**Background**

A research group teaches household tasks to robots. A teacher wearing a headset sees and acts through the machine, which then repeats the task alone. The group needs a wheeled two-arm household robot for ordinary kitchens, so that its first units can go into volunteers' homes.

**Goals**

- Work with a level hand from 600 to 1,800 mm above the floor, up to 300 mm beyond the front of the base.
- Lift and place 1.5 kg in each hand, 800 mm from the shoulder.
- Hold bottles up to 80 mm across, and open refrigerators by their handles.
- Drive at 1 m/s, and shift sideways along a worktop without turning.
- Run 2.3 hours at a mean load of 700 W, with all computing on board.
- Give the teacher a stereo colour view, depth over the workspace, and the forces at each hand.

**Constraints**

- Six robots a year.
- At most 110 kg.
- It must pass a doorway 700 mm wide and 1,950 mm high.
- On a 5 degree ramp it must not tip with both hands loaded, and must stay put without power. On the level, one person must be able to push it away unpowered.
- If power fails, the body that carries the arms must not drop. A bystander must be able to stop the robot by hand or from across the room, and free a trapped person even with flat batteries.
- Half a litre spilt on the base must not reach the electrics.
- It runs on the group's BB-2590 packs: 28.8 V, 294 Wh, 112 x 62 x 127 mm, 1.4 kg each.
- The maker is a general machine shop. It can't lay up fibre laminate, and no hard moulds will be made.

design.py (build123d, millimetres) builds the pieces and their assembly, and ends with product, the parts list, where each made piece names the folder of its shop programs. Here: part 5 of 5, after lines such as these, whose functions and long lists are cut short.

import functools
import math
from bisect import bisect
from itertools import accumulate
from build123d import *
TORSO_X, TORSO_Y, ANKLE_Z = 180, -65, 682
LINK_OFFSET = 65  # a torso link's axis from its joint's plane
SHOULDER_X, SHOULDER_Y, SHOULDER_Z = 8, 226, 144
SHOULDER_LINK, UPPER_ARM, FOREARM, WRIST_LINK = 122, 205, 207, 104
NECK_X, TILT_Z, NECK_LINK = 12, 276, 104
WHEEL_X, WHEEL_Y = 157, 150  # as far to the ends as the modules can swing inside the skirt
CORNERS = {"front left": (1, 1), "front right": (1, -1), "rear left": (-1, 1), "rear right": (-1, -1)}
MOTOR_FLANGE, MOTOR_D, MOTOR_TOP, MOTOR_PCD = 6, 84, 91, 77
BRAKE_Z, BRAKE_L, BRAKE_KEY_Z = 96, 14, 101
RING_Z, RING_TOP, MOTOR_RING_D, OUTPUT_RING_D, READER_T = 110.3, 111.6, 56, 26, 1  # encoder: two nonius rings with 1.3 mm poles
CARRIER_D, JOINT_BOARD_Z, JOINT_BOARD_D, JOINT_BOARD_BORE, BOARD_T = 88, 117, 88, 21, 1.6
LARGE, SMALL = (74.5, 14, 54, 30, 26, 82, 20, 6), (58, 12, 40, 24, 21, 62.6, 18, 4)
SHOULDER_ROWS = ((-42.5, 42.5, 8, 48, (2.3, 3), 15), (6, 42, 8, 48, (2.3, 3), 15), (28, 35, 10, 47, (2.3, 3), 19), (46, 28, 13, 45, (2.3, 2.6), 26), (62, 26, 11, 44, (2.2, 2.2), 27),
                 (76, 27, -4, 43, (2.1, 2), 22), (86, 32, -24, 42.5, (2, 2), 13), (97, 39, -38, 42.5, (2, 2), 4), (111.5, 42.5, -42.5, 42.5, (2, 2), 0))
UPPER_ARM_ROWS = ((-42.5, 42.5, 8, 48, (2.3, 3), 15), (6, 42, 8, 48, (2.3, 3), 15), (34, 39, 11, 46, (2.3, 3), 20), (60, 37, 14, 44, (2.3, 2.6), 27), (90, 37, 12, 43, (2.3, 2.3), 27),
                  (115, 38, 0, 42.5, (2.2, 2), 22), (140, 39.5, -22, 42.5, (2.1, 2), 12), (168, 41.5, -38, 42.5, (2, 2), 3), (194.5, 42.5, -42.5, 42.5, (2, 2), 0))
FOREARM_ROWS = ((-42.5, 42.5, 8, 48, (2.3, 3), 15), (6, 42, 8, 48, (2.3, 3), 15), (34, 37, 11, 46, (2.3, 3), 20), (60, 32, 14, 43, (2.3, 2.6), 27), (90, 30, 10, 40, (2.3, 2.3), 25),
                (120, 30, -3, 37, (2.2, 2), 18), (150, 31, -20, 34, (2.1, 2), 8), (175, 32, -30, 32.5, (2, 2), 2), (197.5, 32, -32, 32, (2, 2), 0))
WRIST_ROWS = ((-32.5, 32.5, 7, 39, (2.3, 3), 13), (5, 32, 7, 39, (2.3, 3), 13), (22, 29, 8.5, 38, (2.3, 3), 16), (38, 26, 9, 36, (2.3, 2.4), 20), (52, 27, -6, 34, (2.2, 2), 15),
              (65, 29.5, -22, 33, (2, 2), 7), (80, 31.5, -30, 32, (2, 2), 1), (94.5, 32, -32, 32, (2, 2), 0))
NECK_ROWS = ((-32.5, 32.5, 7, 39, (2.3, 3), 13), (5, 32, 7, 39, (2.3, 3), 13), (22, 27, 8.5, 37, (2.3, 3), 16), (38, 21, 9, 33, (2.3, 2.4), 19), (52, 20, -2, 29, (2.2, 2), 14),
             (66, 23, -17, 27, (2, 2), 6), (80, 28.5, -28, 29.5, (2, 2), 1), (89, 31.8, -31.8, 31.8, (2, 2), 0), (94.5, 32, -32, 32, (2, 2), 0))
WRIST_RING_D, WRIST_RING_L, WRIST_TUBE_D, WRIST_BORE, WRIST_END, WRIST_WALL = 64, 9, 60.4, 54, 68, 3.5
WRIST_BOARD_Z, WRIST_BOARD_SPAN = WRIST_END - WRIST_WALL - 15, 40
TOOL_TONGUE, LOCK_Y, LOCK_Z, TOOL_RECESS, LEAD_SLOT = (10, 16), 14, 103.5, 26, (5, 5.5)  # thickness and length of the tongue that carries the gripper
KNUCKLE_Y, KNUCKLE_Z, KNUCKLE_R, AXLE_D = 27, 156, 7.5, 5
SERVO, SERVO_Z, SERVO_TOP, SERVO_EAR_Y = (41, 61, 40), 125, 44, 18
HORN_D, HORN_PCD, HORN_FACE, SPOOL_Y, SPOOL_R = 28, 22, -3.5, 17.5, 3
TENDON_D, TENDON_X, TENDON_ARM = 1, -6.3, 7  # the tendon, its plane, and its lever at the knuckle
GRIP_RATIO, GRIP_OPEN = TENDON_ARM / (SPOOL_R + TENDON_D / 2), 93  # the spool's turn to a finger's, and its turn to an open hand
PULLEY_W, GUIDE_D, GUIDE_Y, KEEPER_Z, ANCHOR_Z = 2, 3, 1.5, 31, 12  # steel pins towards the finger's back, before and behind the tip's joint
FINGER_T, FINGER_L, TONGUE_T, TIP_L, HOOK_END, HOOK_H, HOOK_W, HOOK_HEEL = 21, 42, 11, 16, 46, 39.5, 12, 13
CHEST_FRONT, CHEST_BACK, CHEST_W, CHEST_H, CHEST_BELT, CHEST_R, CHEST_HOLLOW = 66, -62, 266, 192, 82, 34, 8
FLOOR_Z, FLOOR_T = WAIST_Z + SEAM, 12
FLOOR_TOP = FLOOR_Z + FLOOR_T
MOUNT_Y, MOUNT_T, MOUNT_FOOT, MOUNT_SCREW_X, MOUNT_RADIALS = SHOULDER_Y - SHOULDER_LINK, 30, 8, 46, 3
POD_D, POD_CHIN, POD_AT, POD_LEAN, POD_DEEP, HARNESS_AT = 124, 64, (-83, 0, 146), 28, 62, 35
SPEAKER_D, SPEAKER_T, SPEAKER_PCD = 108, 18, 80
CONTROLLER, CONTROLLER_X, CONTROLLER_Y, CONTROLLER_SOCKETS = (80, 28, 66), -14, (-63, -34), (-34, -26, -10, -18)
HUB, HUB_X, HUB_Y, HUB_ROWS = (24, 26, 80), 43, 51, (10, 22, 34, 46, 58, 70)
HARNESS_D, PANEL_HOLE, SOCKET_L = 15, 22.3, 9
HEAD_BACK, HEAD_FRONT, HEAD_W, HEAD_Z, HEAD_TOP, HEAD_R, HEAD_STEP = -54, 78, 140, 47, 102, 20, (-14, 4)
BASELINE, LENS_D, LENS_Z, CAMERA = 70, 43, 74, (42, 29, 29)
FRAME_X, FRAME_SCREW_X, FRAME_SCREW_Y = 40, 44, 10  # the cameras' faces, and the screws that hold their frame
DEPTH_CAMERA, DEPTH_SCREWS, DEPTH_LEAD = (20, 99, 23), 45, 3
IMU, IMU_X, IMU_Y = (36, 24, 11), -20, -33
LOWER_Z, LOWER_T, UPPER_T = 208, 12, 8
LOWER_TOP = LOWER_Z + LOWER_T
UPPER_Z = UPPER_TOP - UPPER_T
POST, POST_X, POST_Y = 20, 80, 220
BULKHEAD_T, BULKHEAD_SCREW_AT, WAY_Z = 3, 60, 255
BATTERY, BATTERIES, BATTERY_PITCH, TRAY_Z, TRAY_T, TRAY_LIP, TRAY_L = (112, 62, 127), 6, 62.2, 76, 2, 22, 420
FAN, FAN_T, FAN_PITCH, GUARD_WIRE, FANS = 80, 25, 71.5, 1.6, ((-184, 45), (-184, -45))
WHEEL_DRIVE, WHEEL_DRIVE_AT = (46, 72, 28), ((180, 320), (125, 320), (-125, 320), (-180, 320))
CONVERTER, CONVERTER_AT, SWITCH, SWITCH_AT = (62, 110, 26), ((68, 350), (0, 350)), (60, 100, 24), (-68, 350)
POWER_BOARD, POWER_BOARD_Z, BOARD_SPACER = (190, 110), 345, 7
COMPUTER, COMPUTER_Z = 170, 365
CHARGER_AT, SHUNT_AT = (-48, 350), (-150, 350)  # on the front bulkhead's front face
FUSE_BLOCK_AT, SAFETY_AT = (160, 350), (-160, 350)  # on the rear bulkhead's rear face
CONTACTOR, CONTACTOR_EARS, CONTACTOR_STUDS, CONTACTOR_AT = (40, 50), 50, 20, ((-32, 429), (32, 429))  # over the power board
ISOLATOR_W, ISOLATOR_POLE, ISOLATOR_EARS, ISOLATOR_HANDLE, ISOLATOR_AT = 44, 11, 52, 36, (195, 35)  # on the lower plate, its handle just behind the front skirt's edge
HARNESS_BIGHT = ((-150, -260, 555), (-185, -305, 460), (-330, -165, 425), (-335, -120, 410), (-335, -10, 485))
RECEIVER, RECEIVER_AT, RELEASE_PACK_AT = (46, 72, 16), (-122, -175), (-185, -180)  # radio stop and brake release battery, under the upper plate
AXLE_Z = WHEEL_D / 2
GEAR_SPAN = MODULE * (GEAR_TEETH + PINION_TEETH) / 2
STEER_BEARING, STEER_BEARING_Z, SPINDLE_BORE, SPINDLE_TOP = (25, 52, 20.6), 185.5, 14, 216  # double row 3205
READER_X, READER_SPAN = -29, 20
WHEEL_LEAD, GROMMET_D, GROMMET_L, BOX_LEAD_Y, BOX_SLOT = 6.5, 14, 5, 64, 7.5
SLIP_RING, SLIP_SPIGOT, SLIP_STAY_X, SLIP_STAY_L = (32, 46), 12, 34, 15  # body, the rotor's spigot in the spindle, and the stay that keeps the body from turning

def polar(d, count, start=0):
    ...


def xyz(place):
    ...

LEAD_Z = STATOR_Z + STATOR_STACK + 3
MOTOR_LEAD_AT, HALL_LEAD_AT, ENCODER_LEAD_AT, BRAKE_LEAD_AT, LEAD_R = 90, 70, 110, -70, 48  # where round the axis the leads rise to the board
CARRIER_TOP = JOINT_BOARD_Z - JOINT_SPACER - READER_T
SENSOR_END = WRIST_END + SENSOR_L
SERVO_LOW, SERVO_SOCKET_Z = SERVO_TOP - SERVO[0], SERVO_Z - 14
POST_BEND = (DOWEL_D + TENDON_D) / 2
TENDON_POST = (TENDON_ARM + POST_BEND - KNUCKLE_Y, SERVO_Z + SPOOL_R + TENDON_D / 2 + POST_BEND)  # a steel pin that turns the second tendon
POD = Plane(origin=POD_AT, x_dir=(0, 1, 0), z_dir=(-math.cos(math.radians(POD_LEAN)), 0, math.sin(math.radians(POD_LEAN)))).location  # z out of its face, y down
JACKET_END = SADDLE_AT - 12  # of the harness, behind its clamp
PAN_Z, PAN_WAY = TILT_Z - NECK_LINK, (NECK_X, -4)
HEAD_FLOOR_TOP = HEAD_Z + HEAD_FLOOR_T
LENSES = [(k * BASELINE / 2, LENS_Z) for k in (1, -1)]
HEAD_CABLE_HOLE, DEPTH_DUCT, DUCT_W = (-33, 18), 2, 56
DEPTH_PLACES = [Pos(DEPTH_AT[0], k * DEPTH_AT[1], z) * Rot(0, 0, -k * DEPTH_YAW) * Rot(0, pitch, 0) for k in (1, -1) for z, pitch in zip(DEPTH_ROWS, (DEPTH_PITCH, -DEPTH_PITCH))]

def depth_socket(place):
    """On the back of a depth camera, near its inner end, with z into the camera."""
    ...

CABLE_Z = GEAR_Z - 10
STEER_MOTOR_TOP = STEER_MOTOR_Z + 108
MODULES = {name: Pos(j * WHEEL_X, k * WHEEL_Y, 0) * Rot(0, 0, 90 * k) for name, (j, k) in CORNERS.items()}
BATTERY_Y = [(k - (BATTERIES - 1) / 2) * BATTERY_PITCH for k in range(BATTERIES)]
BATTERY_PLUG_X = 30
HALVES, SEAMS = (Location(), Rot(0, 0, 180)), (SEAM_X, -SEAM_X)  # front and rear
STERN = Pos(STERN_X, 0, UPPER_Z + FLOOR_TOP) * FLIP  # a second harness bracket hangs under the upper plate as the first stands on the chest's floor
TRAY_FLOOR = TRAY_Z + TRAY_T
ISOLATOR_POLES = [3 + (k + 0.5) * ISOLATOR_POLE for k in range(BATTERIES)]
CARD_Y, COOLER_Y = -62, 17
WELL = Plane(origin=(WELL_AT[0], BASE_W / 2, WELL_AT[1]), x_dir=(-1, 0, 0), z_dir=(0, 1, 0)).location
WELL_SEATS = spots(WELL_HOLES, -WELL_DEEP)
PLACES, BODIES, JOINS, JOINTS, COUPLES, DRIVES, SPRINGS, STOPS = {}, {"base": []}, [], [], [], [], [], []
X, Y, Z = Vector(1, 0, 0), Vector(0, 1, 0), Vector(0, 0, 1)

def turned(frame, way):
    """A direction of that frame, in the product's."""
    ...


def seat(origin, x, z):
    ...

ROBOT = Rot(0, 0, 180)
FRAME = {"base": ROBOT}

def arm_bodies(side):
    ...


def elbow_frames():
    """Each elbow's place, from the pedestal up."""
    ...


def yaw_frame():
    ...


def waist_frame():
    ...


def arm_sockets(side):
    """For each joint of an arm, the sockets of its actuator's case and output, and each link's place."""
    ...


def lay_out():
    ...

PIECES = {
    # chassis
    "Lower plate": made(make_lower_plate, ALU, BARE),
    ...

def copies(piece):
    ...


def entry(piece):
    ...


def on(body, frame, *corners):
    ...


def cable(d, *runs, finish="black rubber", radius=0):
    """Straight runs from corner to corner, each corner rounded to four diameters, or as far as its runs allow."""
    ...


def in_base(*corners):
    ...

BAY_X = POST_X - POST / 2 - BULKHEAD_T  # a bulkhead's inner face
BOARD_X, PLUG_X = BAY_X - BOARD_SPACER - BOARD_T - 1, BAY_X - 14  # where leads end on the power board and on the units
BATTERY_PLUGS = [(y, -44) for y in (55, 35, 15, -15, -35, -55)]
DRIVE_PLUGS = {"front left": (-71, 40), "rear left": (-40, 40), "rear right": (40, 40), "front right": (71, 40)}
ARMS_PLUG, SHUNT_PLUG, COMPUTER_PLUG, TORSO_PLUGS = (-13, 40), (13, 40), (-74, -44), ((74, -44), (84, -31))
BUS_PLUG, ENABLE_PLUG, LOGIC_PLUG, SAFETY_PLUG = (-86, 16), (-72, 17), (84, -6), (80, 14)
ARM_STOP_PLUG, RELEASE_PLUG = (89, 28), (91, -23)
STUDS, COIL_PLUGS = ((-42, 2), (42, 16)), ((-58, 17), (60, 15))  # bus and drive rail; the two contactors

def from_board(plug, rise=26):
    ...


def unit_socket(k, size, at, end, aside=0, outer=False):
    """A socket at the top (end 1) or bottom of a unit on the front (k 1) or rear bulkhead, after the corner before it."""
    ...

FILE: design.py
def power_cables():
    """From the packs to the charger and by the isolator to the power board, through the contactors, and to the converters and the brake chopper."""
    red, out, pack_top = "red rubber", [], TRAY_FLOOR + BATTERY[2] - 8
    for n, (y, plug) in enumerate(zip(BATTERY_Y, BATTERY_PLUGS)):
        channel = unit_socket(1, CONVERTER, CHARGER_AT, -1, 8 * n - 20, True)
        plus, minus = from_board((plug[0] + XT_PITCH / 2, plug[1]), 46), from_board((plug[0] - XT_PITCH / 2, plug[1]), 22)

        def from_pole(k):
            """Out of the isolator's side, and through the bulkhead under the charger's leads."""
            (x, middle), z, beside = ISOLATOR_AT, LOWER_TOP + ISOLATOR_POLES[n], k * (ISOLATOR_W / 2 + 14)
            way = [(BAY_X + d, middle + 14 + 16 * k + 4 * (n - 2.5), WAY_Z - 7) for d in (30, -14)]
            return [(x, middle + k * (ISOLATOR_W / 2 - 4), z), (x, middle + beside, z), (x - 36, middle + beside, z), *way]

        out += [cable(3, in_base(*from_pole(1), (BATTERY_PLUG_X - 3, y - 2, WAY_Z - 7), (BATTERY_PLUG_X - 3, y - 2, pack_top)), finish=red),
                cable(3, in_base(*from_pole(-1), (*plus[1][:2], WAY_Z), *plus[::-1]), finish=red),
                cable(3, in_base((BATTERY_PLUG_X - 3, y + 2, pack_top), (BATTERY_PLUG_X - 3, y + 2, LOWER_TOP + 22), *minus[::-1])),
                cable(4, in_base((BATTERY_PLUG_X + 4, y, pack_top), (BATTERY_PLUG_X + 4, y, LOWER_TOP + 14), (BATTERY_PLUG_X + 14, channel[0][1], WAY_Z), *channel))]
    lug, high = BAY_X - CONTACTOR[1] - 4, CONTACTOR_AT[0][1]
    for k, (x, _), stud, coil in zip((1, -1), CONTACTOR_AT, STUDS, COIL_PLUGS):
        out += [cable(7, in_base((lug, k * CONTACTOR_STUDS / 2 - x, high), *from_board(stud, BOARD_X - lug)[::-1]), finish=red),
                cable(4, in_base(*from_board(coil, 22), (BOARD_X - 22, k * 86, high - 26), (BOARD_X - 22, k * 86, high), (BOARD_X - 22, k * CONTACTOR[0] / 2 - x, high)), finish="yellow rubber")]
    out += [
        cable(7, in_base(*((lug, x - math.copysign(CONTACTOR_STUDS / 2, x), high) for x, _ in CONTACTOR_AT)), finish=red),
        cable(6, in_base(*from_board(ARMS_PLUG, 56), *unit_socket(-1, CONVERTER, CONVERTER_AT[0], 1, -10)), finish=red),
        cable(2, in_base(*from_board(ENABLE_PLUG, 56), *unit_socket(-1, CONVERTER, CONVERTER_AT[0], 1, 14))),
        cable(8, in_base(*from_board(COMPUTER_PLUG, 56), (-8, 8, 428), (-PLUG_X, 8, 428), unit_socket(-1, CONVERTER, CONVERTER_AT[1], 1, 8)[1]), finish=red),
        cable(6, in_base(*from_board(SHUNT_PLUG, 60), (0, 116, WAY_Z), *unit_socket(1, CONVERTER, SHUNT_AT, -1, 0, True)), finish=red),
    ]
    return out


def wheel_cables():
    low, high = WHEEL_DRIVE_AT[0][1] - WHEEL_DRIVE[1] / 2 + 10, WHEEL_DRIVE_AT[0][1] + WHEEL_DRIVE[1] / 2 - 10
    outer, inner, out = WHEEL_DRIVE_AT[0][0], WHEEL_DRIVE_AT[1][0], []
    for name, (j, k) in CORNERS.items():
        fork, module, x = f"{name} fork", ROBOT * MODULES[name], j * PLUG_X
        out += [
            cable(8, in_base(*from_board(DRIVE_PLUGS[name], 32), (x, k * (outer + 10), high + 56), (x, k * (outer + 10), high))),
            cable(6, in_base(*((x, k * y, z) for y, z in ((inner + 4, high), (inner + 4, high + 24), (outer - 10, high + 24), (outer - 10, high))))),
            cable(WHEEL_LEAD, on(fork, FRAME[fork], (0, BOX_LEAD_Y, AXLE_Z + 30), (0, BOX_LEAD_Y, CABLE_Z), (0, 0, CABLE_Z), (0, 0, SPINDLE_TOP - SLIP_SPIGOT)), radius=3.1 * WHEEL_LEAD),
            cable(WHEEL_LEAD, in_base(*((j * (WHEEL_X - r), k * WHEEL_Y, WAY_Z) for r in (SLIP_RING[0] / 2, SLIP_RING[0])), (j * (POST_X + 15), k * (inner + 6), WAY_Z), (x, k * (inner + 6), WAY_Z),
                                      (x, k * (inner + 6), low)), radius=3.1 * WHEEL_LEAD),
            cable(5, on("base", module, (GEAR_SPAN, 0, STEER_MOTOR_TOP), (GEAR_SPAN, 0, STEER_MOTOR_TOP + 20)),
                  in_base((j * 116, k * (outer + 6), STEER_MOTOR_TOP + 20), (j * 108, k * (outer + 6), WAY_Z), (x, k * (outer + 6), WAY_Z), (x, k * (outer + 6), low))),
            cable(2, on("base", module, (READER_X + 4, 0, LOWER_Z + 6), (READER_X + 4, 0, WAY_Z - 20)), in_base((j * 100, k * (outer - 6), WAY_Z), (x, k * (outer - 6), WAY_Z), (x, k * (outer - 6), low))),
        ]
    return out


def stern_cables():
    """The 12 V branches, the computer's links, the stop circuit, the brake release, the charging lead, and the harness's seven leads."""
    yellow, blue, ports = "yellow rubber", "blue rubber", (-POST_X - 16, COMPUTER / 2)
    fused = lambda aside, end=-1: unit_socket(-1, SWITCH, FUSE_BLOCK_AT, end, aside, True)[::-1]
    safety = lambda aside, end=-1: unit_socket(-1, SWITCH, SAFETY_AT, end, aside, True)
    switch = lambda aside: unit_socket(-1, SWITCH, SWITCH_AT, -1, aside)
    converter = lambda n, aside: unit_socket(-1, CONVERTER, CONVERTER_AT[n], -1, aside)
    port = lambda z, out: [(ports[0], ports[1] + out, COMPUTER_Z + z), (*ports, COMPUTER_Z + z)]
    through = lambda y: [(-104, y, WAY_Z + 4), (-22, y, WAY_Z + 4)]
    from_well = lambda n, *deep: on("base", ROBOT * HALVES[1] * WELL * WELL_SEATS[n], *((0, 0, -z) for z in deep))
    card = -BAY_X - BULKHEAD_T - BOARD_SPACER - 118
    from_harness = lambda u, v: [(STERN * POD * Pos(u, y, v - HARNESS_AT)).position for y in (JACKET_END, JACKET_END - 28)]
    past_card = lambda aside: [(card - 12 - aside, -116 - aside, z) for z in (350, WAY_Z + 4)]
    from_hung = lambda size, at: [(at[0], at[1] + size[1] / 2 + y, UPPER_Z - size[2] / 2) for y in (-10, 16)]
    out = [
        cable(9, in_base(*converter(1, -12)[::-1], *fused(-16)[::-1]), finish=yellow),
        cable(7, in_base(*fused(-14, 1), (ports[0], FUSE_BLOCK_AT[0] - 50, COMPUTER_Z + 55), (*ports, COMPUTER_Z + 55)), finish=yellow),
        cable(6, in_base(*fused(4, 1), (card - 30, 110, 420), (card - 30, 0, COMPUTER_Z + CARD_Y - 14), (card, 0, COMPUTER_Z + CARD_Y - 14)), finish=yellow),
        cable(4, in_base(*fused(-4), (-10, 150, WAY_Z), *from_board(LOGIC_PLUG, 52)[::-1]), finish=yellow),
        cable(3, in_base(*fused(2), (-120, 100, WAY_Z + 8), *through(-24), *switch(20)), finish=yellow),
        cable(3, in_base(*fused(7), (-128, 100, WAY_Z + 2), (-128, -100, WAY_Z + 8), *safety(20)), finish=yellow),
        cable(4, in_base(*from_harness(0, 5), (-212, 108, WAY_Z + 16), (-120, 116, WAY_Z + 12), *fused(12)[::-1]), finish=yellow),
        *(cable(3, in_base(*fused(17 + 4 * n), (-112 - 6 * n, 90, LOWER_TOP + 16), (-112 - 6 * n, y, LOWER_TOP + 16), (x + FAN / 2, y, LOWER_TOP + 16))) for n, (x, y) in enumerate(FANS)),
        cable(3, in_base(*port(0, 22)[::-1], (ports[0], 107, WAY_Z + 36), (ports[0], 94, WAY_Z), (0, 94, WAY_Z), *from_board(BUS_PLUG)[::-1]), finish="green rubber"),
        cable(4, in_base(*port(12, 32)[::-1], (ports[0] - 10, 117, WAY_Z + 36), (ports[0] - 10, 84, WAY_Z + 6), (-30, 84, WAY_Z + 6), *switch(10)), finish=blue),
        *(cable(4, in_base(*from_harness(4 * k, -3), *past_card(8 - 2.5 * k), (-104, 6 * k - 74, WAY_Z), *switch(6 * k - 6)), finish=blue) for k in (1, -1)),
        *(cable(5, in_base(*from_harness(4.5 * k, 2), (-190, 118, 380 + 6 * k), *port(33 + 6 * k, 33))) for k in (1, -1)),
        cable(6, in_base(*from_harness(0, -4), *past_card(0), *through(-40), *converter(0, 0)), finish="red rubber"),
        cable(2.5, in_base(*from_harness(0, 0), *past_card(15), *through(-84), *from_board(ARM_STOP_PLUG, 48)[::-1]), finish="orange rubber"),
        cable(4, from_well(0, 47, 72), in_base(*safety(-12, 1)), finish=yellow),
        cable(3, from_well(1, 26, 56), in_base((-130, -172, WAY_Z + 10), *safety(-12)), finish=yellow),
        cable(2, from_well(1, 26, 66), in_base(*through(-116), *converter(1, -22))),
        cable(4, in_base(*from_hung(RECEIVER, RECEIVER_AT), *safety(12, 1)), finish=yellow),
        cable(3, in_base(*from_hung(CONVERTER, RELEASE_PACK_AT)), from_well(4, 70, 26), finish="orange rubber"),
        cable(3, from_well(4, 26, 42), from_well(3, 42, 26), finish="orange rubber"),
        cable(4, from_well(3, 26, 58), in_base((-108, -142, WAY_Z + 4), (0, -142, WAY_Z + 4), *from_board(RELEASE_PLUG, 34)[::-1]), finish="orange rubber"),
        cable(6, in_base(*safety(10)[::-1], (10, SAFETY_AT[0] + 10, WAY_Z), *from_board(SAFETY_PLUG, 40)[::-1]), finish=yellow),
        cable(6, from_well(2, SOCKET_L, 78), in_base((-112, -162, WAY_Z + 6), (88, -162, WAY_Z + 6), (88, -20, 425), *unit_socket(1, CONVERTER, CHARGER_AT, 1, 0, True)), finish="red rubber"),
    ]
    return out


# The mouths of a joint board's sockets, which lie flat and have a plug's length and a bend free before them
JOINT_PLUG_Z, XT_PITCH, MR_PITCH = JOINT_BOARD_Z + BOARD_T + 2.8, 5, 3.5
SUPPLY_IN, SUPPLY_OUT, SIGNAL_IN, SIGNAL_OUT, MOTOR_PLUG, SMALL_PLUG_Y = (24, 14), (0, -24), (33, -5), (18, -5), (0, 30), 34


def torso_cables():
    elbows, bodies, z = elbow_frames(), ("base", "pedestal", "shin", "thigh", "trunk"), JOINT_PLUG_Z
    cases, out = [yaw_frame(), *elbows[::2], waist_frame()], []
    leads = [(3.6, TORSO_PLUGS[0], (SUPPLY_IN[0], SUPPLY_IN[1] + k * XT_PITCH / 2), (k * XT_PITCH / 2, SUPPLY_OUT[1]), (k * 1.9, -2.3), finish) for k, finish in ((1, "red rubber"), (-1, "black rubber"))]
    for d, plug, (x, y), start, in_tube, finish in (*leads, (4.5, TORSO_PLUGS[1], SIGNAL_IN, SIGNAL_OUT, (0, 2.2), "green rubber")):
        into = lambda n: on(bodies[n], cases[n], (58, y, z), (x, y, z))
        out.append(cable(d, in_base(*from_board(plug, 22), (BOARD_X - 22, TORSO_Y + y, WAY_Z + 8), (TORSO_X - 58, TORSO_Y + y, WAY_Z + 8)), into(0), finish=finish, radius=3.2 * d))
        for n in range(4):
            moving = bodies[n + 1]
            leave = on(bodies[n], cases[n], (*start, z), (*in_tube, z))
            turn = on(moving, cases[n], (*in_tube, -LINK_OFFSET - 12 if n else -100))
            arrive = on(moving, cases[n + 1], (57, y, LINK_OFFSET + 8)) + into(n + 1) if n < 3 else on(moving, cases[4], (46, y, z + 45), (46, y, z), (x, y, z))
            out.append(cable(d, leave, turn, arrive, finish=finish, radius=3.1 * d))
    for body, case in zip(bodies, cases):
        for k in (-1, 0, 1):
            out.append(cable(2.3, on(body, case, (2.4 * k, 32.5, LEAD_Z), (2.4 * k, LEAD_R, LEAD_Z), (2.4 * k, LEAD_R, z), (MR_PITCH * k, MOTOR_PLUG[1], z)), finish="orange rubber", radius=7))
        for d, angle, r, low in ((2, HALL_LEAD_AT, 32.5, LEAD_Z), (2, BRAKE_LEAD_AT, MOTOR_D / 2, BRAKE_KEY_Z), (1, ENCODER_LEAD_AT, MOTOR_D / 2, CARRIER_TOP + READER_T / 2)):
            (inner,), ((x, y),) = polar(2 * r, 1, angle), polar(2 * LEAD_R, 1, angle)
            out.append(cable(d, on(body, case, (*inner, low), (x, y, low), (x, y, z), (x, math.copysign(SMALL_PLUG_Y, y), z)), radius=3.2 * d))
    return out


def flat_cable(body, link, rows, length, start, end):
    """From the actuator in a link's dome, start high, to the one that stands end deep in its tube."""
    middle = rows[4]
    return cable(1, on(body, link, (0, 0, start - 3), (0, 0, start + 7), (rows[2][0] + 6, 0, start + 5), (middle[0] - 6, 0, middle[5]), (length - end - 10, 0, 0), (length - end + 3, 0, 0)), finish="white plastic", radius=6)


def arm_cables(side):
    bodies, links, hand, out = arm_bodies(side), arm_sockets(side)[1], f"{side} hand", []
    shells = zip((SHOULDER_ROWS, SHOULDER_ROWS, UPPER_ARM_ROWS, FOREARM_ROWS, WRIST_ROWS, WRIST_ROWS), (SHOULDER_LINK, SHOULDER_LINK, UPPER_ARM, FOREARM, WRIST_LINK, WRIST_LINK))
    for n, (rows, length) in enumerate(shells):
        near, far = (LARGE if n < 4 else SMALL)[4], (LARGE if n < 3 else SMALL)[3]
        out.append(flat_cable(bodies[n + 1], links[n], rows, length, *((near, far) if n % 2 else (far, near))))
    frame, lead_z = FRAME[hand], SENSOR_END + LEAD_SLOT[1] / 2
    out += [
        cable(1, on(hand, frame, (0, 0, SMALL[4] - 3), (0, 0, SMALL[4] + 6), (13, 0, SMALL[4] + 10), (13, 0, WRIST_BOARD_Z - 9)), finish="white plastic"),
        cable(2, on(hand, frame, (-12, 8, WRIST_BOARD_Z), (-12, 8, WRIST_BOARD_Z + 7), (-2, 1, WRIST_BOARD_Z + 9), (-2, 1, WRIST_END + 2), (-4, 2, WRIST_END + 8))),
        cable(3, on(hand, frame, (4, -6, WRIST_BOARD_Z), (0, -1, WRIST_BOARD_Z + 12), (-1, 0, lead_z), (56, 0, lead_z), (56, 0, SERVO_SOCKET_Z), (SERVO_TOP - 4, 0, SERVO_SOCKET_Z)),
              radius=9.5, finish="#5a2024 rubber"),
    ]
    post_y, post_z = TENDON_POST
    drum = SPOOL_R + TENDON_D / 2
    for k, which, start in ((1, "a", [(SPOOL_Y + drum, SERVO_Z)]), (-1, "b", [(SPOOL_Y, SERVO_Z + drum), (post_y - POST_BEND, post_z - POST_BEND)])):
        finger, tip = f"{side} finger {which}", f"{side} fingertip {which}"
        along = lambda body, *corners: on(body, FRAME[body], *((k * TENDON_X, -arm, z) for arm, z in corners))
        wound, *guided = [(TENDON_X, y, z) for y, z in start]
        keeper, pivot = (-GUIDE_Y - (GUIDE_D + TENDON_D) / 2 - 0.3, KEEPER_Z + 0.3), (POST_BEND + 0.4, FINGER_L - 0.4)
        fingers = along(finger, (TENDON_ARM - 0.2, 2), keeper, pivot) + along(tip, (0.6 - GUIDE_Y, FINGER_L + ANCHOR_Z - GUIDE_D / 2))
        out.append(cable(TENDON_D, on(f"{side} spool", frame, wound), on(hand, frame, *guided), fingers, finish="white plastic", radius=POST_BEND))  # braided polyethylene, 1.5 kN
    return out


def chest_cables():
    chest, head = FRAME["chest"], FRAME["head"]

    def to_controller(n, socket, high):
        """Down through the floor's notch."""
        return on("chest", chest, *((CONTROLLER_X + CONTROLLER_SOCKETS[socket], CONTROLLER_Y[n], z) for z in (high, FLOOR_Z - 4)))

    def to_hub(k, row):
        return on("chest", chest, *((x, k * HUB_Y, FLOOR_TOP + HUB_ROWS[row]) for x in (-16, HUB_X - HUB[0] / 2 + 4)))

    from_harness = lambda u, v, rise: on("chest", chest * POD, *((u, y, v - HARNESS_AT) for y in (JACKET_END, JACKET_END - rise)))
    out = []
    for n, k in enumerate((-1, 1)):
        behind_neck = [(-26, 44, SHOULDER_Z - 20)] * n
        out += [
            cable(4, on("chest", chest, (SHOULDER_X, k * (MOUNT_Y - LARGE[3] + 3), SHOULDER_Z), (SHOULDER_X, k * 63, SHOULDER_Z), *behind_neck), to_controller(n, 2, SHOULDER_Z - 20 * n)),
            cable(4, from_harness(-2 - 2 * k, 4, 22 + 6 * n), to_controller(n, 0, 146 + 8 * n), finish="red rubber"),
            cable(4, from_harness(-2 - 2 * k, -4, 34 + 6 * n), to_controller(n, 1, 158 + 8 * n), finish="blue rubber"),
            cable(2, from_harness(-2 - 2 * k, 0, 44 + 4 * n), to_controller(n, 3, 170 + 4 * n), finish="orange rubber"),
            cable(5, from_harness(4.5 * k, 0, 30), to_hub(k, 1)),
            cable(3, from_harness(1.5 * k, 0, 18), to_hub(k, 0), finish="yellow rubber"),
        ]
    out += [
        cable(3, on("chest", chest * POD, (15, -8, -SPEAKER_T), (15, -8, -SPEAKER_T - 16)), to_hub(1, 2)),
        cable(3, on("chest", chest, (NECK_X, 0, PAN_Z - SMALL[3] + 3), (NECK_X, 0, FLOOR_Z - 24), (NECK_X, CONTROLLER_Y[1] + CONTROLLER[1] / 2 - 4, FLOOR_Z - 24))),
        flat_cable("neck", FRAME["neck"] * seat((0, 0, 0), -Z, Y), NECK_ROWS, NECK_LINK, SMALL[3], SMALL[4]),
    ]
    # Seven leads leave the head in three loops, each given by its corners behind the neck
    loops = (((-36, 290), (-50, 245)), ((-66, 286), (-72, 240)), ((-22, 297), (-38, 250)))
    (hole_x, hole_y), lens_back = HEAD_CABLE_HOLE, FRAME_X - CAMERA[0]
    starts = [[(lens_back, y, z), (lens_back - 14, y, z)] for y, z in LENSES] + [[(IMU_X, IMU_Y + IMU[1] / 2, HEAD_FLOOR_TOP + 8), (IMU_X, IMU_Y + 26, HEAD_FLOOR_TOP + 8)]]
    for n, place in enumerate(DEPTH_PLACES):
        x, y = DEPTH_DUCT + (4 if n % 2 == 0 else -3), math.copysign(14, place.position.Y)
        plug = [(depth_socket(place) * Pos(0, 0, z)).position for z in (0, -24 - 4 * (n % 2))]
        starts.append([*plug, (x, y, HEAD_TOP + 4), (x, y, HEAD_TOP - 18)])
    ports = ((1, 5), (-1, 5), (-1, 2), (1, 4), (1, 3), (-1, 4), (-1, 3))  # each hub takes one colour camera and two depth cameras
    for n, (start, (u, v), (hub, row)) in enumerate(zip(starts, polar(11, 7), ports)):
        down = [(-28 + u * 0.6, -28 + v * 0.8, FLOOR_TOP + HUB_ROWS[row] + 4), (-28 + u * 0.6, 30, FLOOR_TOP + HUB_ROWS[row])] if hub > 0 else [(-28 + u * 0.6, -30 + v * 0.8, FLOOR_TOP + HUB_ROWS[row] + 12)]
        x, y, side = hole_x + u, hole_y + v, 3.2 * (n // 3 - 1)
        loop = [(a + side / 2, y - 3 - 16 * k, b + side / 2) for k, (a, b) in enumerate(loops[n % 3])]
        out.append(cable(DEPTH_LEAD, on("head", head, *start, (x, y, HEAD_FLOOR_TOP + 20), (x, y, HEAD_Z - 12)), on("chest", chest, *loop, (-24 + u * 0.8, -28 + v * 0.8, CHEST_H + 14), *down),
                         to_hub(hub, row), radius=40))
    # The harness hangs past the base's right rear corner and rises to the slot in the rear rim. It reaches an upright chest, and in the lowest crouch its bight stays above the skirt
    along = lambda body, frame, *lengths: on(body, frame * POD, *((0, y, -HARNESS_AT) for y in lengths))
    out.append(cable(HARNESS_D, along("chest", chest, JACKET_END, POD_CHIN + 80), on("thigh", ROBOT, (-112, -240, 870)), in_base(*HARNESS_BIGHT), along("base", ROBOT * STERN, 98, JACKET_END), radius=400))
    return out


if __name__ == "__main__":
    order = lay_out()
    assembly = Compound(children=[
        *copies("Lower plate"),  # Lower plate
        *copies("Upper plate"),  # Upper plate
        *copies("Power coaming"),  # Power coaming
        *copies("Computer coaming"),  # Computer coaming
        *copies("Post"),  # Post
        *copies("Hanger"),  # Hanger
        *copies("Battery tray"),  # Battery tray
        *copies("Battery pad"),  # Battery pad
        *copies("Front bulkhead"),  # Front bulkhead
        *copies("Rear bulkhead"),  # Rear bulkhead
        *copies("Torso bed"),  # Torso bed
        *copies("Power board"),  # Power board
        *copies("Battery"),  # Battery
        *copies("Wheel servo drive"),  # Wheel servo drive
        *copies("Arm converter"),  # Arm converter
        *copies("Computer converter"),  # Computer converter
        *copies("Charger"),  # Charger
        *copies("Shunt regulator"),  # Shunt regulator
        *copies("Contactor"),  # Contactor
        *copies("Safety relay"),  # Safety relay
        *copies("Fuse block"),  # Fuse block
        *copies("Card stay"),  # Card stay
        *copies("Network switch"),  # Network switch
        *copies("Computer board"),  # Computer board
        *copies("Processor cooler"),  # Processor cooler
        *copies("Graphics card"),  # Graphics card
        *copies("Fan"),  # Fan
        *copies("Fan guard"),  # Fan guard
        *copies("Main switch"),  # Main switch
        *copies("Battery isolator"),  # Battery isolator
        *copies("Release battery"),  # Release battery
        *copies("Brake selector"),  # Brake selector
        *copies("Brake release button"),  # Brake release button
        *copies("Stop button"),  # Stop button
        *copies("Stop button contacts"),  # Stop button contacts
        *copies("Stop receiver"),  # Stop receiver
        *copies("Panel socket"),  # Panel socket
        *copies("Panel socket nut"),  # Panel socket nut
        *copies("Front surround"),  # Front surround
        *copies("Rear surround"),  # Rear surround
        *copies("Front panel"),  # Front panel
        *copies("Rear panel"),  # Rear panel
        *copies("Cover block"),  # Cover block
        *copies("Switch well"),  # Switch well
        *copies("Deck"),  # Deck
        *copies("Deck collar"),  # Deck collar
        *copies("Steering block"),  # Steering block
        *copies("Steering spindle"),  # Steering spindle
        *copies("Steering pinion"),  # Steering pinion
        *copies("Wheel leg"),  # Wheel leg
        *copies("Wheel carrier"),  # Wheel carrier
        *copies("Wheel hub"),  # Wheel hub
        *copies("Drive flange"),  # Drive flange
        *copies("Motor box"),  # Motor box
        *copies("Tyre"),  # Tyre
        *copies("Grommet"),  # Grommet
        *copies("Wheel motor"),  # Wheel motor
        *copies("Wheel motor shaft"),  # Wheel motor shaft
        *copies("Steering motor"),  # Steering motor
        *copies("Steering motor shaft"),  # Steering motor shaft
        *copies("Steering encoder ring"),  # Steering encoder ring
        *copies("Steering encoder reader"),  # Steering encoder reader
        *copies("Slip ring body"),  # Slip ring body
        *copies("Slip ring rotor"),  # Slip ring rotor
        *copies("Steering bearing inner ring"),  # Steering bearing inner ring
        *copies("Steering bearing outer ring"),  # Steering bearing outer ring
        *copies("Wheel bearing inner ring"),  # Wheel bearing inner ring
        *copies("Wheel bearing outer ring"),  # Wheel bearing outer ring
        *copies("Bearing housing"),  # Bearing housing
        *copies("Output hub"),  # Output hub
        *copies("Hub clamp"),  # Hub clamp
        *copies("Spline carrier"),  # Spline carrier
        *copies("Motor housing"),  # Motor housing
        *copies("Rotor shaft"),  # Rotor shaft
        *copies("Brake seat"),  # Brake seat
        *copies("Board carrier"),  # Board carrier
        *copies("Cable tube"),  # Cable tube
        *copies("Joint board"),  # Joint board
        *copies("Circular spline"),  # Circular spline
        *copies("Flexspline"),  # Flexspline
        *copies("Wave generator"),  # Wave generator
        *copies("Motor stator"),  # Motor stator
        *copies("Motor rotor"),  # Motor rotor
        *copies("Brake body"),  # Brake body
        *copies("Brake disc"),  # Brake disc
        *copies("Motor encoder ring"),  # Motor encoder ring
        *copies("Output encoder ring"),  # Output encoder ring
        *copies("Encoder reader"),  # Encoder reader
        *copies("Torso servo drive"),  # Torso servo drive
        *copies("Winding relay"),  # Winding relay
        *copies("Lip seal"),  # Lip seal
        *copies("Wave spring"),  # Wave spring
        *copies("Crossed roller inner ring"),  # Crossed roller inner ring
        *copies("Crossed roller outer ring"),  # Crossed roller outer ring
        *copies("Rotor bearing inner ring"),  # Rotor bearing inner ring
        *copies("Rotor bearing outer ring"),  # Rotor bearing outer ring
        *copies("Tube bearing inner ring"),  # Tube bearing inner ring
        *copies("Tube bearing outer ring"),  # Tube bearing outer ring
        *copies("Yaw spigot"),  # Yaw spigot
        *copies("Pedestal"),  # Pedestal
        *copies("Long elbow"),  # Long elbow
        *copies("Short elbow"),  # Short elbow
        *copies("Trunk"),  # Trunk
        *copies("Shin sleeve"),  # Shin sleeve
        *copies("Link sleeve"),  # Link sleeve
        *copies("Waist cup"),  # Waist cup
        *copies("Long cap"),  # Long cap
        *copies("Short cap"),  # Short cap
        *copies("Chest floor"),  # Chest floor
        *copies("Shoulder mount"),  # Shoulder mount
        *copies("Neck post"),  # Neck post
        *copies("Chest tub"),  # Chest tub
        *copies("Chest front"),  # Chest front
        *copies("Chest back"),  # Chest back
        *copies("Speakerphone"),  # Speakerphone
        *copies("Arm controller"),  # Arm controller
        *copies("USB hub"),  # USB hub
        *copies("Harness bracket"),  # Harness bracket
        *copies("Harness clamp"),  # Harness clamp
        *copies("Neck link"),  # Neck link
        *copies("Head bracket"),  # Head bracket
        *copies("Head floor"),  # Head floor
        *copies("Head shell"),  # Head shell
        *copies("Camera frame"),  # Camera frame
        *copies("Depth bracket"),  # Depth bracket
        *copies("Colour camera"),  # Colour camera
        *copies("Fisheye lens"),  # Fisheye lens
        *copies("Inertial unit"),  # Inertial unit
        *copies("Depth camera"),  # Depth camera
        *copies("Depth camera window"),  # Depth camera window
        *copies("Large actuator case"),  # Large actuator case
        *copies("Large actuator output"),  # Large actuator output
        *copies("Small actuator case"),  # Small actuator case
        *copies("Small actuator output"),  # Small actuator output
        *copies("Shoulder link"),  # Shoulder link
        *copies("Small collar"),  # Small collar
        *copies("Upper arm"),  # Upper arm
        *copies("Forearm"),  # Forearm
        *copies("Wrist link"),  # Wrist link
        *copies("Large band"),  # Large band
        *copies("Small band"),  # Small band
        *copies("Wrist adapter"),  # Wrist adapter
        *copies("Wrist sleeve"),  # Wrist sleeve
        *copies("Tool plate"),  # Tool plate
        *copies("Force sensor"),  # Force sensor
        *copies("Wrist board"),  # Wrist board
        *copies("Palm"),  # Palm
        *copies("Lower palm plate"),  # Lower palm plate
        *copies("Upper palm plate"),  # Upper palm plate
        *copies("Gripper servo"),  # Gripper servo
        *copies("Gripper servo shaft"),  # Gripper servo shaft
        *copies("Spool"),  # Spool
        *copies("Spool bush"),  # Spool bush
        *copies("Finger"),  # Finger
        *copies("Fingertip"),  # Fingertip
        *copies("Left hook"),  # Left hook
        *copies("Right hook"),  # Right hook
        *copies("Finger pad"),  # Finger pad
        *copies("Hook pad"),  # Hook pad
        *copies("Finger spring"),  # Finger spring
        *copies("Fingertip spring"),  # Fingertip spring
        *copies("Finger axle"),  # Finger axle
        *copies("Palm stay"),  # Palm stay
        *copies("Tendon pulley"),  # Tendon pulley
        *copies("Cap screw M2x8"),  # Cap screw M2x8
        *copies("Cap screw M2.5x5"),  # Cap screw M2.5x5
        *copies("Cap screw M2.5x6"),  # Cap screw M2.5x6
        *copies("Cap screw M3x8"),  # Cap screw M3x8
        *copies("Cap screw M3x12"),  # Cap screw M3x12
        *copies("Cap screw M3x20"),  # Cap screw M3x20
        *copies("Cap screw M3x25"),  # Cap screw M3x25
        *copies("Cap screw M4x12"),  # Cap screw M4x12
        *copies("Cap screw M4x14"),  # Cap screw M4x14
        *copies("Cap screw M4x16"),  # Cap screw M4x16
        *copies("Cap screw M4x30"),  # Cap screw M4x30
        *copies("Cap screw M4x45"),  # Cap screw M4x45
        *copies("Cap screw M5x16"),  # Cap screw M5x16
        *copies("Cap screw M5x20"),  # Cap screw M5x20
        *copies("Cap screw M5x45"),  # Cap screw M5x45
        *copies("Cap screw M6x14"),  # Cap screw M6x14
        *copies("Cap screw M6x16"),  # Cap screw M6x16
        *copies("Cap screw M6x20"),  # Cap screw M6x20
        *copies("Cap screw M6x25"),  # Cap screw M6x25
        *copies("Cap screw M6x30"),  # Cap screw M6x30
        *copies("Countersunk screw M3x8"),  # Countersunk screw M3x8
        *copies("Countersunk screw M3x10"),  # Countersunk screw M3x10
        *copies("Countersunk screw M3x12"),  # Countersunk screw M3x12
        *copies("Countersunk screw M3x14"),  # Countersunk screw M3x14
        *copies("Countersunk screw M3x30"),  # Countersunk screw M3x30
        *copies("Countersunk screw M4x10"),  # Countersunk screw M4x10
        *copies("Countersunk screw M4x12"),  # Countersunk screw M4x12
        *copies("Countersunk screw M4x16"),  # Countersunk screw M4x16
        *copies("Countersunk screw M4x18"),  # Countersunk screw M4x18
        *copies("Countersunk screw M4x20"),  # Countersunk screw M4x20
        *copies("Countersunk screw M5x16"),  # Countersunk screw M5x16
        *copies("Countersunk screw M5x20"),  # Countersunk screw M5x20
        *copies("Button screw M3x5"),  # Button screw M3x5
        *copies("Button screw M3x6"),  # Button screw M3x6
        *copies("Button screw M3x8"),  # Button screw M3x8
        *copies("Button screw M3x30"),  # Button screw M3x30
        *copies("Button screw M4x6"),  # Button screw M4x6
        *copies("Button screw M4x8"),  # Button screw M4x8
        *copies("Button screw M4x30"),  # Button screw M4x30
        *copies("Tapping screw 2.9x9.5"),  # Tapping screw 2.9x9.5
        *copies("Tapping screw 2.9x13"),  # Tapping screw 2.9x13
        *copies("Tapping screw 2.9x22"),  # Tapping screw 2.9x22
        *copies("Nut M3"),  # Nut M3
        *copies("Washer M3"),  # Washer M3
        *copies("Dowel pin 3x20"),  # Dowel pin 3x20
        *copies("Dowel pin 5x12"),  # Dowel pin 5x12
        *copies("Dowel pin 5x16"),  # Dowel pin 5x16
        *copies("Dowel pin 5x20"),  # Dowel pin 5x20
        *copies("Spacer 3x3"),  # Spacer 3x3
        *copies("Spacer 3x7"),  # Spacer 3x7
        *copies("Spacer 3x15"),  # Spacer 3x15
        *copies("Spacer 4x20"),  # Spacer 4x20
        *copies("Key 3x3x8"),  # Key 3x3x8
        *copies("Key 4x4x10"),  # Key 4x4x10
        *copies("Circlip 25"),  # Circlip 25
        *copies("Circlip 50"),  # Circlip 50
        *copies("Circlip 52"),  # Circlip 52
        *copies("Thumb screw M4x12"),  # Thumb screw M4x12
    ])

    product = {
        "name": "Wheeled two-arm household robot",
        "yearly": 6,
        "pieces": {piece: entry(piece) for piece in PIECES},
        "bodies": BODIES,

        # The screws of the deck, the cover blocks, the stop receiver, the release battery and the speakerphone bear on plastic: they go in dry, with a nylon locking patch, and are seated with 0.3 N m
        "joins": JOINS,  # every other machine screw and nut gets medium thread locker; "glue" between metal shafts and bores is retaining compound, which lets go when it is warmed
        "joints": JOINTS,
        "stops": STOPS,
        "couples": COUPLES,
        "springs": SPRINGS,
        # the controller keeps the links apart and each joint's gravity torque under its peak. It leans the torso back as the arms reach out, so that the centre of mass
        #     stays within 55 of the base's middle: the robot then tips only beyond 8 degrees or 1.4 m/s2, and its stop ramp is 0.8 m/s2
        # The arms' 1.5 kg are a short-time load, which the controller times by each actuator's temperature; a level hand holds 0.65 kg for good
        "drives": DRIVES,
        "tools": [{"on": f"Palm-{n}", "at": xyz(FRAME[f"{side} hand"] * Pos(0, 0, KNUCKLE_Z + FINGER_L)), "payload_kg": 1.5} for n, side in ((1, "left"), (2, "right"))],
        "rolls": {"along": turned(FRAME["front left fork"], X), "wheels": [[f"{name} wheel", f"Tyre-{n + 1}"] for n, name in enumerate(CORNERS)]},
        # 28.8 V bus: six packs, each by 1.5 mm2 through its pole of the lockable isolator to a 15 A fuse and a diode on the power board; 26 A at work, 60 A at the peak
        # 28.8 V drive rail: from the bus by 10 mm2 through two contactors in series, which close once two small relays have charged the rail through 10 ohm. From it:
        #     10 A, 1.5 mm2, to each corner's two drives, whose leads go to the wheel motor (0.75 mm2) with its brake, to the steering motor and to the steering encoder;
        #     20 A, 2.5 mm2 (red and black), from board to board up the torso, where each drive has its motor (orange, 0.75 mm2), Hall sensors, brake and encoder reader;
        #     15 A, 1.5 mm2, to the arms' converter, which starts after the contactors; 20 A, 2.5 mm2, to the brake chopper, which burns what braking and lowering return
        # 24 V 12 A, 1.5 mm2, from the arms' converter through the harness to both arm controllers, and by flat cables and slip rings to 16 actuators and two wrist boards,
        #     which read the force sensors and give the gripper servos 12 V 4 A
        # 12 V 42 A, from the other converter (30 A, 4 mm2, from the bus) by 6 mm2 to the fuse block, and from there: computer 20 A, 2.5 mm2; graphics card 15 A, 1.5 mm2;
        #     the 13 drives' logic and the USB hubs 5 A each, 0.75 mm2; each fan, the network switch, and safety relay with radio receiver 2 A each, 0.35 mm2
        #     The torso's share of the logic supply has its own 2 A fuse on the power board, and two cores and two contacts at each plug of the green lead
        # 5 V, 2.4 A from each USB hub: a colour camera, two depth cameras, and the speakerphone or the inertial unit; 3 Gbit/s on each hub's own link to the computer
        # The harness holds 24 V, 12 V, the stop line, two Ethernet and two USB leads, which end in their own plugs; it is clamped to the chest's floor and under the upper plate
        # 48 V 9 A, from the socket in the well to the charger, and from each of its channels 33.6 V 2 A, thermistor and SMBus to one pack
        # The main switch works the 12 V converter's remote input and the safety relay's reset; without 12 V the contactors are open and all brakes are on
        # Stop button and radio receiver lie in series in both channels of the safety relay. It opens HALT at once, on which the drives ramp down; after 1.5 s it opens
        #     both safe-torque-off lines and with them the contactors, and the nine brakes fall in. It resets only by the key, and only if both mirror contacts are closed.
        #     The corners' leads and the torso's green one carry these three lines, the logic supply and EtherCAT. HALT also runs up the harness to both arm controllers' stop inputs,
        # which bring arms, neck and grippers to rest without the computer. The arms have no brakes, and sink once the contactors are open
        # 24 V 0.6 A, from the release battery through the button and the selector in the well, and by five cores of the green lead to the joint boards: while the button is held,
        #     the one torso brake that is selected lifts, with the packs flat or the drives off, and two relays on its joint board short the motor's windings, so that the joint sinks slowly.
        #     A diode keeps the drive's own brake output off these relays
        # Each lead has all its cores, the return too; the arms' flat cables have twenty and the encoders' six. Each is drawn as one
        "cables": [*power_cables(), *wheel_cables(), *stern_cables(), *torso_cables(), *arm_cables("left"), *arm_cables("right"), *chest_cables()],
        "order": order,
        "show": [
            {"move": {"left grip": GRIP_OPEN, "right grip": GRIP_OPEN, "pan": 25, "tilt": -20, "left arm 1": 14, "left arm 4": -22, "left arm 6": -10}, "seconds": 1},
            {"move": {"roll": 160, "left arm 1": 0, "left arm 4": 0, "left arm 6": 0, "pan": 10, "tilt": -5}, "seconds": 1},
            {"move": {"left grip": 15}, "seconds": 0.5},
            {"move": {"roll": -120, "torso yaw": 15, "waist": 20, "left arm 2": -12, "left arm 3": 15, "left arm 4": -20, "left arm 5": -15, "left arm 7": 15, "pan": -25}, "seconds": 1.4},
            {"move": {"ankle": -14, "knee": 24, "hip": -6, "right arm 1": -45, "right arm 2": 10, "right arm 3": 25, "right arm 4": -60, "right arm 5": -20, "right arm 6": -50, "right arm 7": 60, "tilt": -15},
             "seconds": 1.4},
            {"move": {"right grip": 38}, "seconds": 0.4},
            {"move": {"ankle": 22, "knee": -38, "hip": 12, "torso yaw": 0, "right arm 4": -30, "left grip": GRIP_OPEN, "pan": 0, "tilt": -35, **{f"{name} steer": -80 for name in CORNERS}}, "seconds": 1.3},
        ],
        "spec": {"grams": 100000, "volts": 28.8, "watts": 700, "run_hours": 2.3},
    }
